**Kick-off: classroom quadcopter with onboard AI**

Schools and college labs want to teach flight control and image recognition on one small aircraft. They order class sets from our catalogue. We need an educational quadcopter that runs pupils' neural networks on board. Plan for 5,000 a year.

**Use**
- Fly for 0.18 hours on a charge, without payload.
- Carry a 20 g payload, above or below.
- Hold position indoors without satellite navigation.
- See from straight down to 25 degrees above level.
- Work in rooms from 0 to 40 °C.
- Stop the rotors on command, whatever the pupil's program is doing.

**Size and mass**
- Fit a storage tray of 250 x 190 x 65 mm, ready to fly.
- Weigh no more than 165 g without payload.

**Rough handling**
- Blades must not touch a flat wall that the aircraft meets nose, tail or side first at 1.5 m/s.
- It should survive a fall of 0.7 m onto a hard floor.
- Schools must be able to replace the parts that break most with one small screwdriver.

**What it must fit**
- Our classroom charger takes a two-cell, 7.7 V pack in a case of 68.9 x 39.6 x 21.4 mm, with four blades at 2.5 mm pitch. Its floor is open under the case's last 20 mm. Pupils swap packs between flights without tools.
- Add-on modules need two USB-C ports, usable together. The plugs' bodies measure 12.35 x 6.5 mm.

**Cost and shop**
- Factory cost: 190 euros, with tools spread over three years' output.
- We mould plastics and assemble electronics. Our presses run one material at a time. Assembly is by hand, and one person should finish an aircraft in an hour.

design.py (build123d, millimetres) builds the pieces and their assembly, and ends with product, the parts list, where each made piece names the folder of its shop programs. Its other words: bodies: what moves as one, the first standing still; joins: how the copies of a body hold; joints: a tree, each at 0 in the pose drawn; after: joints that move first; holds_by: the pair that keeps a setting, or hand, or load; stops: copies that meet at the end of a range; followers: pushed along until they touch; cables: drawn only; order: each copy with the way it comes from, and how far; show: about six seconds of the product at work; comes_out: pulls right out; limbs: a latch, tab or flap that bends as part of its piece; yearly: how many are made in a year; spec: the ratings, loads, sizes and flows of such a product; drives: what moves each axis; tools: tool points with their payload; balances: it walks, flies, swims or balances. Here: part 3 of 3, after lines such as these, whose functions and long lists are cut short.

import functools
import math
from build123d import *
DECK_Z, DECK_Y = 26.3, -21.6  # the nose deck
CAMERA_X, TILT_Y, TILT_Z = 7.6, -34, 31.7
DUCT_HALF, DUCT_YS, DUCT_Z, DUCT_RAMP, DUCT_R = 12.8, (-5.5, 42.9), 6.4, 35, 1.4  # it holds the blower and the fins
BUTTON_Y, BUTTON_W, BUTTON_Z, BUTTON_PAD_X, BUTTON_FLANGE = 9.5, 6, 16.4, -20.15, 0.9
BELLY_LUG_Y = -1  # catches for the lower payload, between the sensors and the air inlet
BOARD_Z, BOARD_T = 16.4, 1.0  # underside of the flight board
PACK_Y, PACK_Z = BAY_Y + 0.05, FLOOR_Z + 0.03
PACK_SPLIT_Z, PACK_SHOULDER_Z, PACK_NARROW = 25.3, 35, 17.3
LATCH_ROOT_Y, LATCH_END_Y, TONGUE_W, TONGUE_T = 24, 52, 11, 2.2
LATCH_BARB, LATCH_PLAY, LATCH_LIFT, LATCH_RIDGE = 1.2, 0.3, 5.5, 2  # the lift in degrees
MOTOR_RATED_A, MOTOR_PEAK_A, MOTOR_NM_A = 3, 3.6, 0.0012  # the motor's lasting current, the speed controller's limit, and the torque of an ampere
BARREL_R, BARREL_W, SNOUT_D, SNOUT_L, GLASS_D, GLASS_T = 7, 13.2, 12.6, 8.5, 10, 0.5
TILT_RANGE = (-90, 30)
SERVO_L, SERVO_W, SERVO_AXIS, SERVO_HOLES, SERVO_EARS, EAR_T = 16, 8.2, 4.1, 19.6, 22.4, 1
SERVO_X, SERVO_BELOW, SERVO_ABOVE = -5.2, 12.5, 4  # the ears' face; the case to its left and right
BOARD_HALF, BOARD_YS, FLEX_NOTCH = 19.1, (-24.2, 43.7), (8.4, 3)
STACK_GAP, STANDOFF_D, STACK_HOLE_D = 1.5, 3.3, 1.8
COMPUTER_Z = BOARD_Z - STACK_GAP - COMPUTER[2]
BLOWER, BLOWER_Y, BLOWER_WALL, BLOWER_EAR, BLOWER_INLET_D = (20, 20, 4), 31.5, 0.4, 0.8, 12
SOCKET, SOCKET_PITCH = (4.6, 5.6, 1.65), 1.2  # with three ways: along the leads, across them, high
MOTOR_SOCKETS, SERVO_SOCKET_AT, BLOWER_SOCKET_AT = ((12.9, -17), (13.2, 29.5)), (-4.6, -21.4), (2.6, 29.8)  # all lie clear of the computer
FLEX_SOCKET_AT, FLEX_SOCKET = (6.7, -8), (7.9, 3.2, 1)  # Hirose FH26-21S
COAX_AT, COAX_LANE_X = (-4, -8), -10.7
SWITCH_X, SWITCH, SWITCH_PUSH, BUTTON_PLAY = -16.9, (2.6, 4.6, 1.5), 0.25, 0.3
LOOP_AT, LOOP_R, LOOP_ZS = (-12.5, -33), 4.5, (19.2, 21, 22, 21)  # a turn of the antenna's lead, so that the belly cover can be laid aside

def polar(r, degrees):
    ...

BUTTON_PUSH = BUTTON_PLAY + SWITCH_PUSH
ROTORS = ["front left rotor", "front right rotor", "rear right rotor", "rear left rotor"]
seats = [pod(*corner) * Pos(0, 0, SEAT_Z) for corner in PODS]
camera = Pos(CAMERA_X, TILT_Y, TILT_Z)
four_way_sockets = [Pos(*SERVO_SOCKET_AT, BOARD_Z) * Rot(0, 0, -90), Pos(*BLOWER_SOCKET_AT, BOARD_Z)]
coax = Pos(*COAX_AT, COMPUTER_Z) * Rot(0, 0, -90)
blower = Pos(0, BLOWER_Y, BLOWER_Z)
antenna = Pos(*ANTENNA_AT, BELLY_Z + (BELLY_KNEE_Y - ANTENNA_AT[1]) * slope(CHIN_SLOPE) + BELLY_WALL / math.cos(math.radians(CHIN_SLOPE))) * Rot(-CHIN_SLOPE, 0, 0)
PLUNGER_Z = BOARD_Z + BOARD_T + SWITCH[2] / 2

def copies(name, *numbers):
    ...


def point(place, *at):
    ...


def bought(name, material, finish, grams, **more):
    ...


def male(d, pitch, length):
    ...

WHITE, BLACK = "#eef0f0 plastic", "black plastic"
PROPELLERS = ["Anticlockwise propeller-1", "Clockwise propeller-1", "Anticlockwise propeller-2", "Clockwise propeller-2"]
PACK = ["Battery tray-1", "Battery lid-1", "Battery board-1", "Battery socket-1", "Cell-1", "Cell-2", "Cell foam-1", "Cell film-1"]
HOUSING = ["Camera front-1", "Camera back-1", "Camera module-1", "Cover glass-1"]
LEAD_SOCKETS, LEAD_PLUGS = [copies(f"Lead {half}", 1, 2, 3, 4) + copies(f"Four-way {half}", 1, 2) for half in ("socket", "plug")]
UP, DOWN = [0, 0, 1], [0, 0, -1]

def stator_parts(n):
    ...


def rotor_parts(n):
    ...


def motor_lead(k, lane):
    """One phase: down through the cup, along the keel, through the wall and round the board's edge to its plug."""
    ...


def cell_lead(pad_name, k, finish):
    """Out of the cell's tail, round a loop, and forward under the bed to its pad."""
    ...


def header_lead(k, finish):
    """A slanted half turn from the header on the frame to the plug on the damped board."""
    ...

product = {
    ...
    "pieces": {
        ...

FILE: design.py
        "Flex socket": bought("flex cable socket, 21-way, pitch 0.3", "PA6 and brass", "#e8dfc8 plastic", 0.05),
        "Coax socket": bought("U.FL coaxial socket with plug", "brass", "brass", 0.04),
        "Processor": bought("system-on-module, OSM size S 30 x 30, eight cores, neural accelerator, 4 GB, eMMC, Wi-Fi 6, 5 V 4.5 W", "FR4, silicon and nickel silver", "steel", 4.2),
        "Antenna": bought("flexible antenna 2.4 and 5 GHz, 12 x 7, self-adhesive, with lead", "polyimide", BLACK, 0.03),
        "Standoff": bought("solder standoff M1.6 x 1.5, threaded through", "steel, tinned", "steel", 0.08, threads=[{"male": False, "d": 1.6, "pitch": 0.35, "from": [0, 0, -STACK_GAP], "to": [0, 0, 0]}]),
        "Motor screw": bought("pan head screw M1.4 x 3, head 2.5, cross recess, locking patch", "steel", "blackened steel", 0.05, threads=male(1.4, 0.3, 3)),
        "Stack screw": bought("pan head screw M1.6 x 3, head 3, cross recess, locking patch", "steel", "zinc steel", 0.08, threads=male(1.6, 0.35, 3)),
        "Body screw": {"bought": "TAPPING 1.4x5"},
        "Bracket screw": {"bought": "TAPPING 1.4x4"},
    },
    "bodies": {
        "airframe": ["Frame-1"],
        **{name: rotor_parts(n) + [PROPELLERS[n - 1]] for n, name in enumerate(ROTORS, 1)},
        "camera": HOUSING + ["Servo output-1"],
        "battery": PACK,
        "button": ["Power button-1"],
        "plunger": ["Switch plunger-1"],
    },
    "joins": [
        ["Top shell-1", "Frame-1", "snap"], ["Guard-1", "Frame-1", "snap"], ["Guard-2", "Frame-1", "snap"],
        *[[propeller, f"Motor shaft-{n}", "press"] for n, propeller in enumerate(PROPELLERS, 1)],
        *[[copy, "Camera front-1", "glue"] for copy in ("Camera back-1", "Camera module-1", "Cover glass-1")],
        ["Servo output-1", "Camera front-1", "press"],  # a spline: its flats carry the torque, and the bracket's cheek keeps it engaged
        *[[copy, "Frame-1", "press"] for copy in copies("Damper", 1, 2, 3, 4)],
        *[[copy, "Flight board-1", "solder"] for copy in ["Power socket-1", "Stop receiver-1", "Flow camera-1", "Power switch-1", "Stack socket-1", "USB socket-1", "USB socket-2", *LEAD_SOCKETS, *copies("Standoff", 1, 2, 3, 4)]],
        *[[plug, socket, "press"] for plug, socket in zip(LEAD_PLUGS, LEAD_SOCKETS)], ["Power plug-1", "Power socket-1", "press"],  # the plug's own friction lock
        *[[copy, "Computer board-1", "solder"] for copy in ("Processor-1", "Stack plug-1", "Flex socket-1", "Coax socket-1")],
        ["Thermal pad-1", "Heat spreader-1", "glue"], ["Thermal pad-1", "Processor-1", "glue"], ["Cooling fins-1", "Heat spreader-1", "glue"],  # the pad is adhesive on both faces; the fins are set in thermal epoxy
        ["Barometer foam-1", "Frame-1", "glue"], ["Antenna-1", "Belly cover-1", "glue"],
        ["Battery socket-1", "Battery board-1", "solder"], ["Battery board-1", "Battery tray-1", "glue"], ["Battery lid-1", "Battery tray-1", "weld"],  # ultrasonic: the lid lies in the nest, and the horn bears on the tray's flanks
        ["Cell-2", "Cell-1", "glue"], ["Cell film-1", "Cell-1", "glue"], ["Cell film-1", "Battery tray-1", "glue"], ["Cell foam-1", "Battery lid-1", "glue"],
    ],
    "joints": [
        *[{"name": name, "type": "hinge", "on": "airframe", "moves": name, "at": point(seat, 0, 0, 0), "axis": UP} for name, seat in zip(ROTORS, seats)],
        {"name": "camera tilt", "type": "hinge", "on": "airframe", "moves": "camera", "at": point(camera, 0, 0, 0), "axis": [-1, 0, 0], "range": list(TILT_RANGE)},
        {"name": "battery", "type": "slide", "on": "airframe", "moves": "battery", "at": [0, PACK_Y, PACK_SPLIT_Z], "axis": [0, 1, 0], "range": [0, 62], "comes_out": True, "after": {"latch": LATCH_LIFT}, "holds_by": ["Battery tray-1", "Frame-1"]},
        {"name": "button", "type": "slide", "on": "airframe", "moves": "button", "at": [BUTTON_PAD_X, BUTTON_Y, PLUNGER_Z], "axis": [1, 0, 0], "range": [0, BUTTON_PUSH], "holds_by": "hand"},  # the switch's dome pushes it back
        {"name": "switch", "type": "slide", "on": "airframe", "moves": "plunger", "at": [SWITCH_X, BUTTON_Y, PLUNGER_Z], "axis": [1, 0, 0], "range": [0, SWITCH_PUSH]},
    ],
    "followers": [{"joint": "switch", "between": ["Switch plunger-1", "Power button-1"], "toward": -1}],
    "limbs": [{"name": "latch", "of": "Battery tray-1", "box": [[-TONGUE_W / 2 - 0.5, LATCH_ROOT_Y + 0.5, PACK_Z - LATCH_RIDGE - 0.2], [TONGUE_W / 2 + 0.5, LATCH_END_Y + 0.5, PACK_Z + TONGUE_T + 0.05]],
               "at": [0, LATCH_ROOT_Y + 0.5, PACK_Z + TONGUE_T / 2], "axis": [1, 0, 0], "range": [0, LATCH_LIFT]}],
    "stops": [
        {"joint": "battery", "at": 0, "between": ["Battery tray-1", "Frame-1"]},
        {"joint": "button", "at": 0, "between": ["Power button-1", "Belly cover-1"]},
        {"joint": "switch", "at": SWITCH_PUSH, "between": ["Switch plunger-1", "Power switch-1"]},
    ],
    # Motors: on the 75 mm propeller 1.8 A lift 37 g at 17,000 rpm. With the payload the rear pair hovers at 2.3 A; at the limit each lifts 74 g at 24,000 rpm, 1.6 times that share.
    "drives": [
        *[{"joint": name, "by": [f"Motor stator-{n}", f"Motor bell-{n}"], "rated": round(MOTOR_RATED_A * MOTOR_NM_A, 4), "peak": round(MOTOR_PEAK_A * MOTOR_NM_A, 4), "speed": 144000, "brake": False} for n, name in enumerate(ROTORS, 1)],
        {"joint": "camera tilt", "by": ["Servo case-1", "Servo output-1"], "rated": 0.006, "peak": 0.02, "speed": 600, "brake": False},
    ],
    "tools": [{"on": "Belly cover-1", "at": [0, BELLY_LUG_Y, DUCT_Z], "payload_kg": 0.02}],
    "balances": True,
    # Supply rails
    #   VBAT 7.7 V (6 to 8.7): two cells, 15 A fuse, protection board, blade connector on the frame, two leads a pole, Power plug-1, shunt; 4.9 A hovering, capped at 11 A by the flight controller. The pack is charged outside the aircraft.
    #   +5V: step-down converter, 3 A; feeds the computer (stack connector, 1.8 A peak), the servo (0.25 A) and the +3V3 regulator.
    #   +5VB: a second converter, 3 A; feeds the blower (0.06 A) and, each through a switch limited to 0.5 A, the two dual-role USB-C ports.
    #   +3V3: regulator, 0.5 A; feeds the flight controller, stop latch, stop receiver, port controllers, gyroscope, barometer, rangefinder, flow camera and lamps.
    #   Computer board: the module takes +5V and gives 1.8 V; a converter gives the camera 1.2 V, one regulator its 2.8 V, another the level shifter 3.3 V.
    # Each motor: its own sensorless speed controller (8 A peak, limited to 3.6 A, which is 2.9 A rms in each lead and contact), three leads along the keel, Lead plug-1 to 4. No brake or encoder.
    # Servo: a pulse output of the flight controller, Four-way plug-1. Blower: runs whenever the aircraft is on, Four-way plug-2.
    #   Both have ground, signal, an empty way and 5 V: neither enters a motor's socket, and a motor's plug cannot span their supply.
    # Commands: antenna, coaxial lead, the module's radio, serial line through the stack connector to the flight controller. Camera: two MIPI lanes and I2C by flex cable to the module.
    # Stop: the power button sets a latch that turns off all four speed controllers, whatever the program does; held, it has the flight controller drop the converters.
    #   The stop receiver sets the latch too, on command or after 0.5 s without its transmitter's beat.
    "cables": [
        *[motor_lead(k, lane) for k in range(4) for lane in (-1, 0, 1)],
        *[header_lead(k, finish) for k, finish in enumerate(["black rubber"] * 2 + ["yellow rubber"] + ["red rubber"] * 2)],
        {"d": 0.6, "finish": "red plastic", "through": [  # a turn of slack, so that the belly cover can be lowered
            ["airframe", point(blower, 0, -4, BLOWER[2] + 0.3), [-1, 0, 0]], ["airframe", point(blower, -7, -0.5, BLOWER[2] + 0.6), [0, 1, 0]], ["airframe", point(blower, -3, 3.8, BLOWER[2] + 1.2), [1, 0, 0]],
            ["airframe", point(blower, 7, 3.8, BLOWER[2] + 1.9), [1, 0, 0]], ["airframe", point(blower, 9.6, 1.2, BLOWER[2] + 3), [0, -1, 0.3]],
            ["airframe", point(four_way_sockets[1], SOCKET[0] / 2, 0, -1), [-1, 0, 0]]]},
        {"d": 0.7, "finish": "red plastic", "through": [
            ["airframe", [SERVO_X - 4, TILT_Y + 5.5, TILT_Z - SERVO_W / 2], DOWN], ["airframe", [SERVO_SOCKET_AT[0] - 0.6, TILT_Y + 6.4, BOARD_Z + 3], DOWN],
            ["airframe", [SERVO_SOCKET_AT[0], SERVO_SOCKET_AT[1] - SOCKET[0] / 2, BOARD_Z - 1], [0, 1, 0]]]},
        {"d": 0.15, "finish": "#b5651d plastic", "through": [
            ["camera", point(camera, 0, 0, 0), [0, 1, 0]], ["camera", point(camera, 0, BARREL_R + 0.5, 0), [0, 1, 0]],
            ["airframe", [CAMERA_X, TILT_Y + 13, TILT_Z + 9], [0, 1, 0]], ["airframe", [CAMERA_X, TILT_Y + 16.5, TILT_Z + 3], DOWN],
            ["airframe", [CAMERA_X, DECK_Y - 1.5, DECK_Z], DOWN], ["airframe", [CAMERA_X, DECK_Y - 1.2, BOARD_Z + 0.5], DOWN],
            ["airframe", [FLEX_SOCKET_AT[0], -16, COMPUTER_Z - FLEX_SOCKET[2] / 2], [0, 1, 0]],
            ["airframe", [FLEX_SOCKET_AT[0], FLEX_SOCKET_AT[1] + 0.2, COMPUTER_Z - FLEX_SOCKET[2] / 2], [0, 1, 0]]]},
        {"d": 0.8, "finish": "grey rubber", "through": [
            ["airframe", point(antenna, 1.5, 0, 0.6), [0, 1, -0.1]],
            *[["airframe", point(Pos(*LOOP_AT), *polar(LOOP_R, 90 * k), z), point(Pos(), *polar(1, 90 * k + 90), 0)] for k, z in enumerate(LOOP_ZS[:-1], 1)],
            ["airframe", point(Pos(*LOOP_AT), LOOP_R, 0, LOOP_ZS[-1]), [0, 1, -0.5]],
            ["airframe", [COAX_LANE_X + 0.7, BOARD_YS[0] - 0.5, BOARD_Z - 1.1], [-0.15, 1, -0.55]], ["airframe", [COAX_LANE_X, COAX_AT[1] - 3.5, COMPUTER_Z - 1.4], [0, 1, 0]],
            ["airframe", point(coax, 0, -2.6, -1.4), [1, 0, 0]]]},
        cell_lead("B-", 0, "black rubber"), cell_lead("MID0", 0, "blue rubber"), cell_lead("MID1", 1, "blue rubber"), cell_lead("B+", 1, "red rubber"),
    ],
    "order": [
        {"put": ["Frame-1"]},
        *[{"put": stator_parts(n) + rotor_parts(n), "from": UP, "travel": 20} for n in range(1, 5)],
        {"put": copies("Motor screw", *range(1, 13)), "from": DOWN, "travel": 20},
        {"put": copies("Leg", 1, 2, 3, 4), "from": DOWN, "travel": 15},
        {"put": copies("Body screw", *range(1, 9)), "from": DOWN, "travel": 30},
        {"group": "housing", "steps": [
            {"put": ["Camera front-1"]},
            {"put": ["Cover glass-1"], "from": [0, -1, 0], "travel": 8},
            {"put": ["Camera module-1"], "from": [0, 1, 0], "travel": 15},
            {"put": ["Camera back-1"], "from": [0, 1, 0], "travel": 12}]},
        {"group": "gimbal", "steps": [
            {"put": ["Camera bracket-1"]},
            {"put": ["@housing"], "path": [[-1.3, 0, 0], [0, 0, 25]]},
            {"put": ["Servo case-1", "Servo output-1"], "from": [-1, 0, 0], "travel": 25},
            {"put": copies("Bracket screw", 1, 2), "from": [-1, 0, 0], "travel": 20}]},
        {"put": ["@gimbal"], "from": UP, "travel": 30},
        {"put": copies("Bracket screw", 3, 4), "from": UP, "travel": 20},
        {"put": ["Top shell-1"], "from": UP, "travel": 30},
        {"put": copies("Body screw", 9, 10), "from": DOWN, "travel": 30},
        {"put": ["Barometer foam-1"], "from": DOWN, "travel": 12},
        {"put": ["Battery header-1"], "from": DOWN, "travel": 15},
        {"put": copies("Bracket screw", 5, 6), "from": DOWN, "travel": 15},

        {"group": "flight", "steps": [
            {"put": ["Flight board-1"]},
            {"put": ["Power socket-1", "Stop receiver-1"], "from": UP, "travel": 10},
            {"put": ["Power switch-1", "Switch plunger-1"], "from": UP, "travel": 10},
            {"put": ["Flow camera-1", "Stack socket-1", *copies("USB socket", 1, 2), *LEAD_SOCKETS, *copies("Standoff", 1, 2, 3, 4)], "from": DOWN, "travel": 10},
            {"put": copies("Damper", 1, 2, 3, 4), "from": UP, "travel": 8}]},
        {"put": ["@flight"], "from": DOWN, "travel": 25},
        {"put": ["Power plug-1"], "path": [[0, -12, 0], [0, 0, -20]]},
        {"group": "computer", "steps": [
            {"put": ["Computer board-1"]},
            {"put": ["Stack plug-1"], "from": UP, "travel": 8},
            {"put": ["Processor-1", "Flex socket-1", "Coax socket-1"], "from": DOWN, "travel": 8}]},
        {"put": ["@computer"], "from": DOWN, "travel": 15},
        {"put": copies("Stack screw", 1, 2, 3, 4), "from": DOWN, "travel": 12},
        {"group": "spreader", "steps": [{"put": ["Heat spreader-1"]}, {"put": ["Cooling fins-1"], "from": DOWN, "travel": 8}, {"put": ["Thermal pad-1"], "from": UP, "travel": 8}]},
        {"put": ["@spreader"], "from": DOWN, "travel": 15},
        {"put": LEAD_PLUGS, "from": DOWN, "travel": 12},
        {"group": "belly", "steps": [
            {"put": ["Belly cover-1"]},
            {"put": ["Antenna-1", "Power button-1", "Blower-1"], "from": UP, "travel": 15},
            {"put": copies("Bracket screw", 7, 8), "from": UP, "travel": 15}]},
        {"put": ["@belly"], "from": DOWN, "travel": 25},
        {"put": copies("Body screw", 11, 12, 13, 14), "from": DOWN, "travel": 15},
        {"group": "lid", "steps": [{"put": ["Battery lid-1"]}, {"put": ["Cell foam-1"], "from": DOWN, "travel": 20}]},
        {"group": "protection", "steps": [{"put": ["Battery board-1"]}, {"put": ["Battery socket-1"], "from": UP, "travel": 8}]},
        {"group": "cells", "steps": [{"put": ["Cell-1"]}, {"put": ["Cell-2"], "from": UP, "travel": 12}, {"put": ["Cell film-1"], "from": DOWN, "travel": 8}]},
        {"group": "pack", "steps": [  # the cells' leads are soldered to the board on the bench, one at a time, before either goes into the tray
            {"put": ["Battery tray-1"]},
            {"put": ["@protection"], "from": UP, "travel": 12},
            {"put": ["@cells"], "from": UP, "travel": 12},
            {"put": ["@lid"], "from": UP, "travel": 25}]},
        {"put": ["@pack"], "from": [0, 1, 0], "travel": 70},
        {"put": ["Guard-1", "Guard-2"], "from": UP, "travel": 30},
        {"put": PROPELLERS, "from": UP, "travel": 15},
    ],
    "show": [
        {"move": {"button": BUTTON_PUSH}, "seconds": 0.3},
        {"move": {"button": 0}, "light": True, "seconds": 0.3},
        *[{"move": {"camera tilt": tilt, **{name: turns * 360 * (-1) ** k for k, name in enumerate(ROTORS)}}, "seconds": seconds, "steady": True}
          for tilt, turns, seconds in ((TILT_RANGE[1], 3, 1.2), (TILT_RANGE[0], 10, 2.4), (0, 15, 1.8))],
    ],
    "spec": {"size": [222, 170, 55], "grams": 147, "volts": 7.7, "watts": 38, "run_hours": 0.18},
}
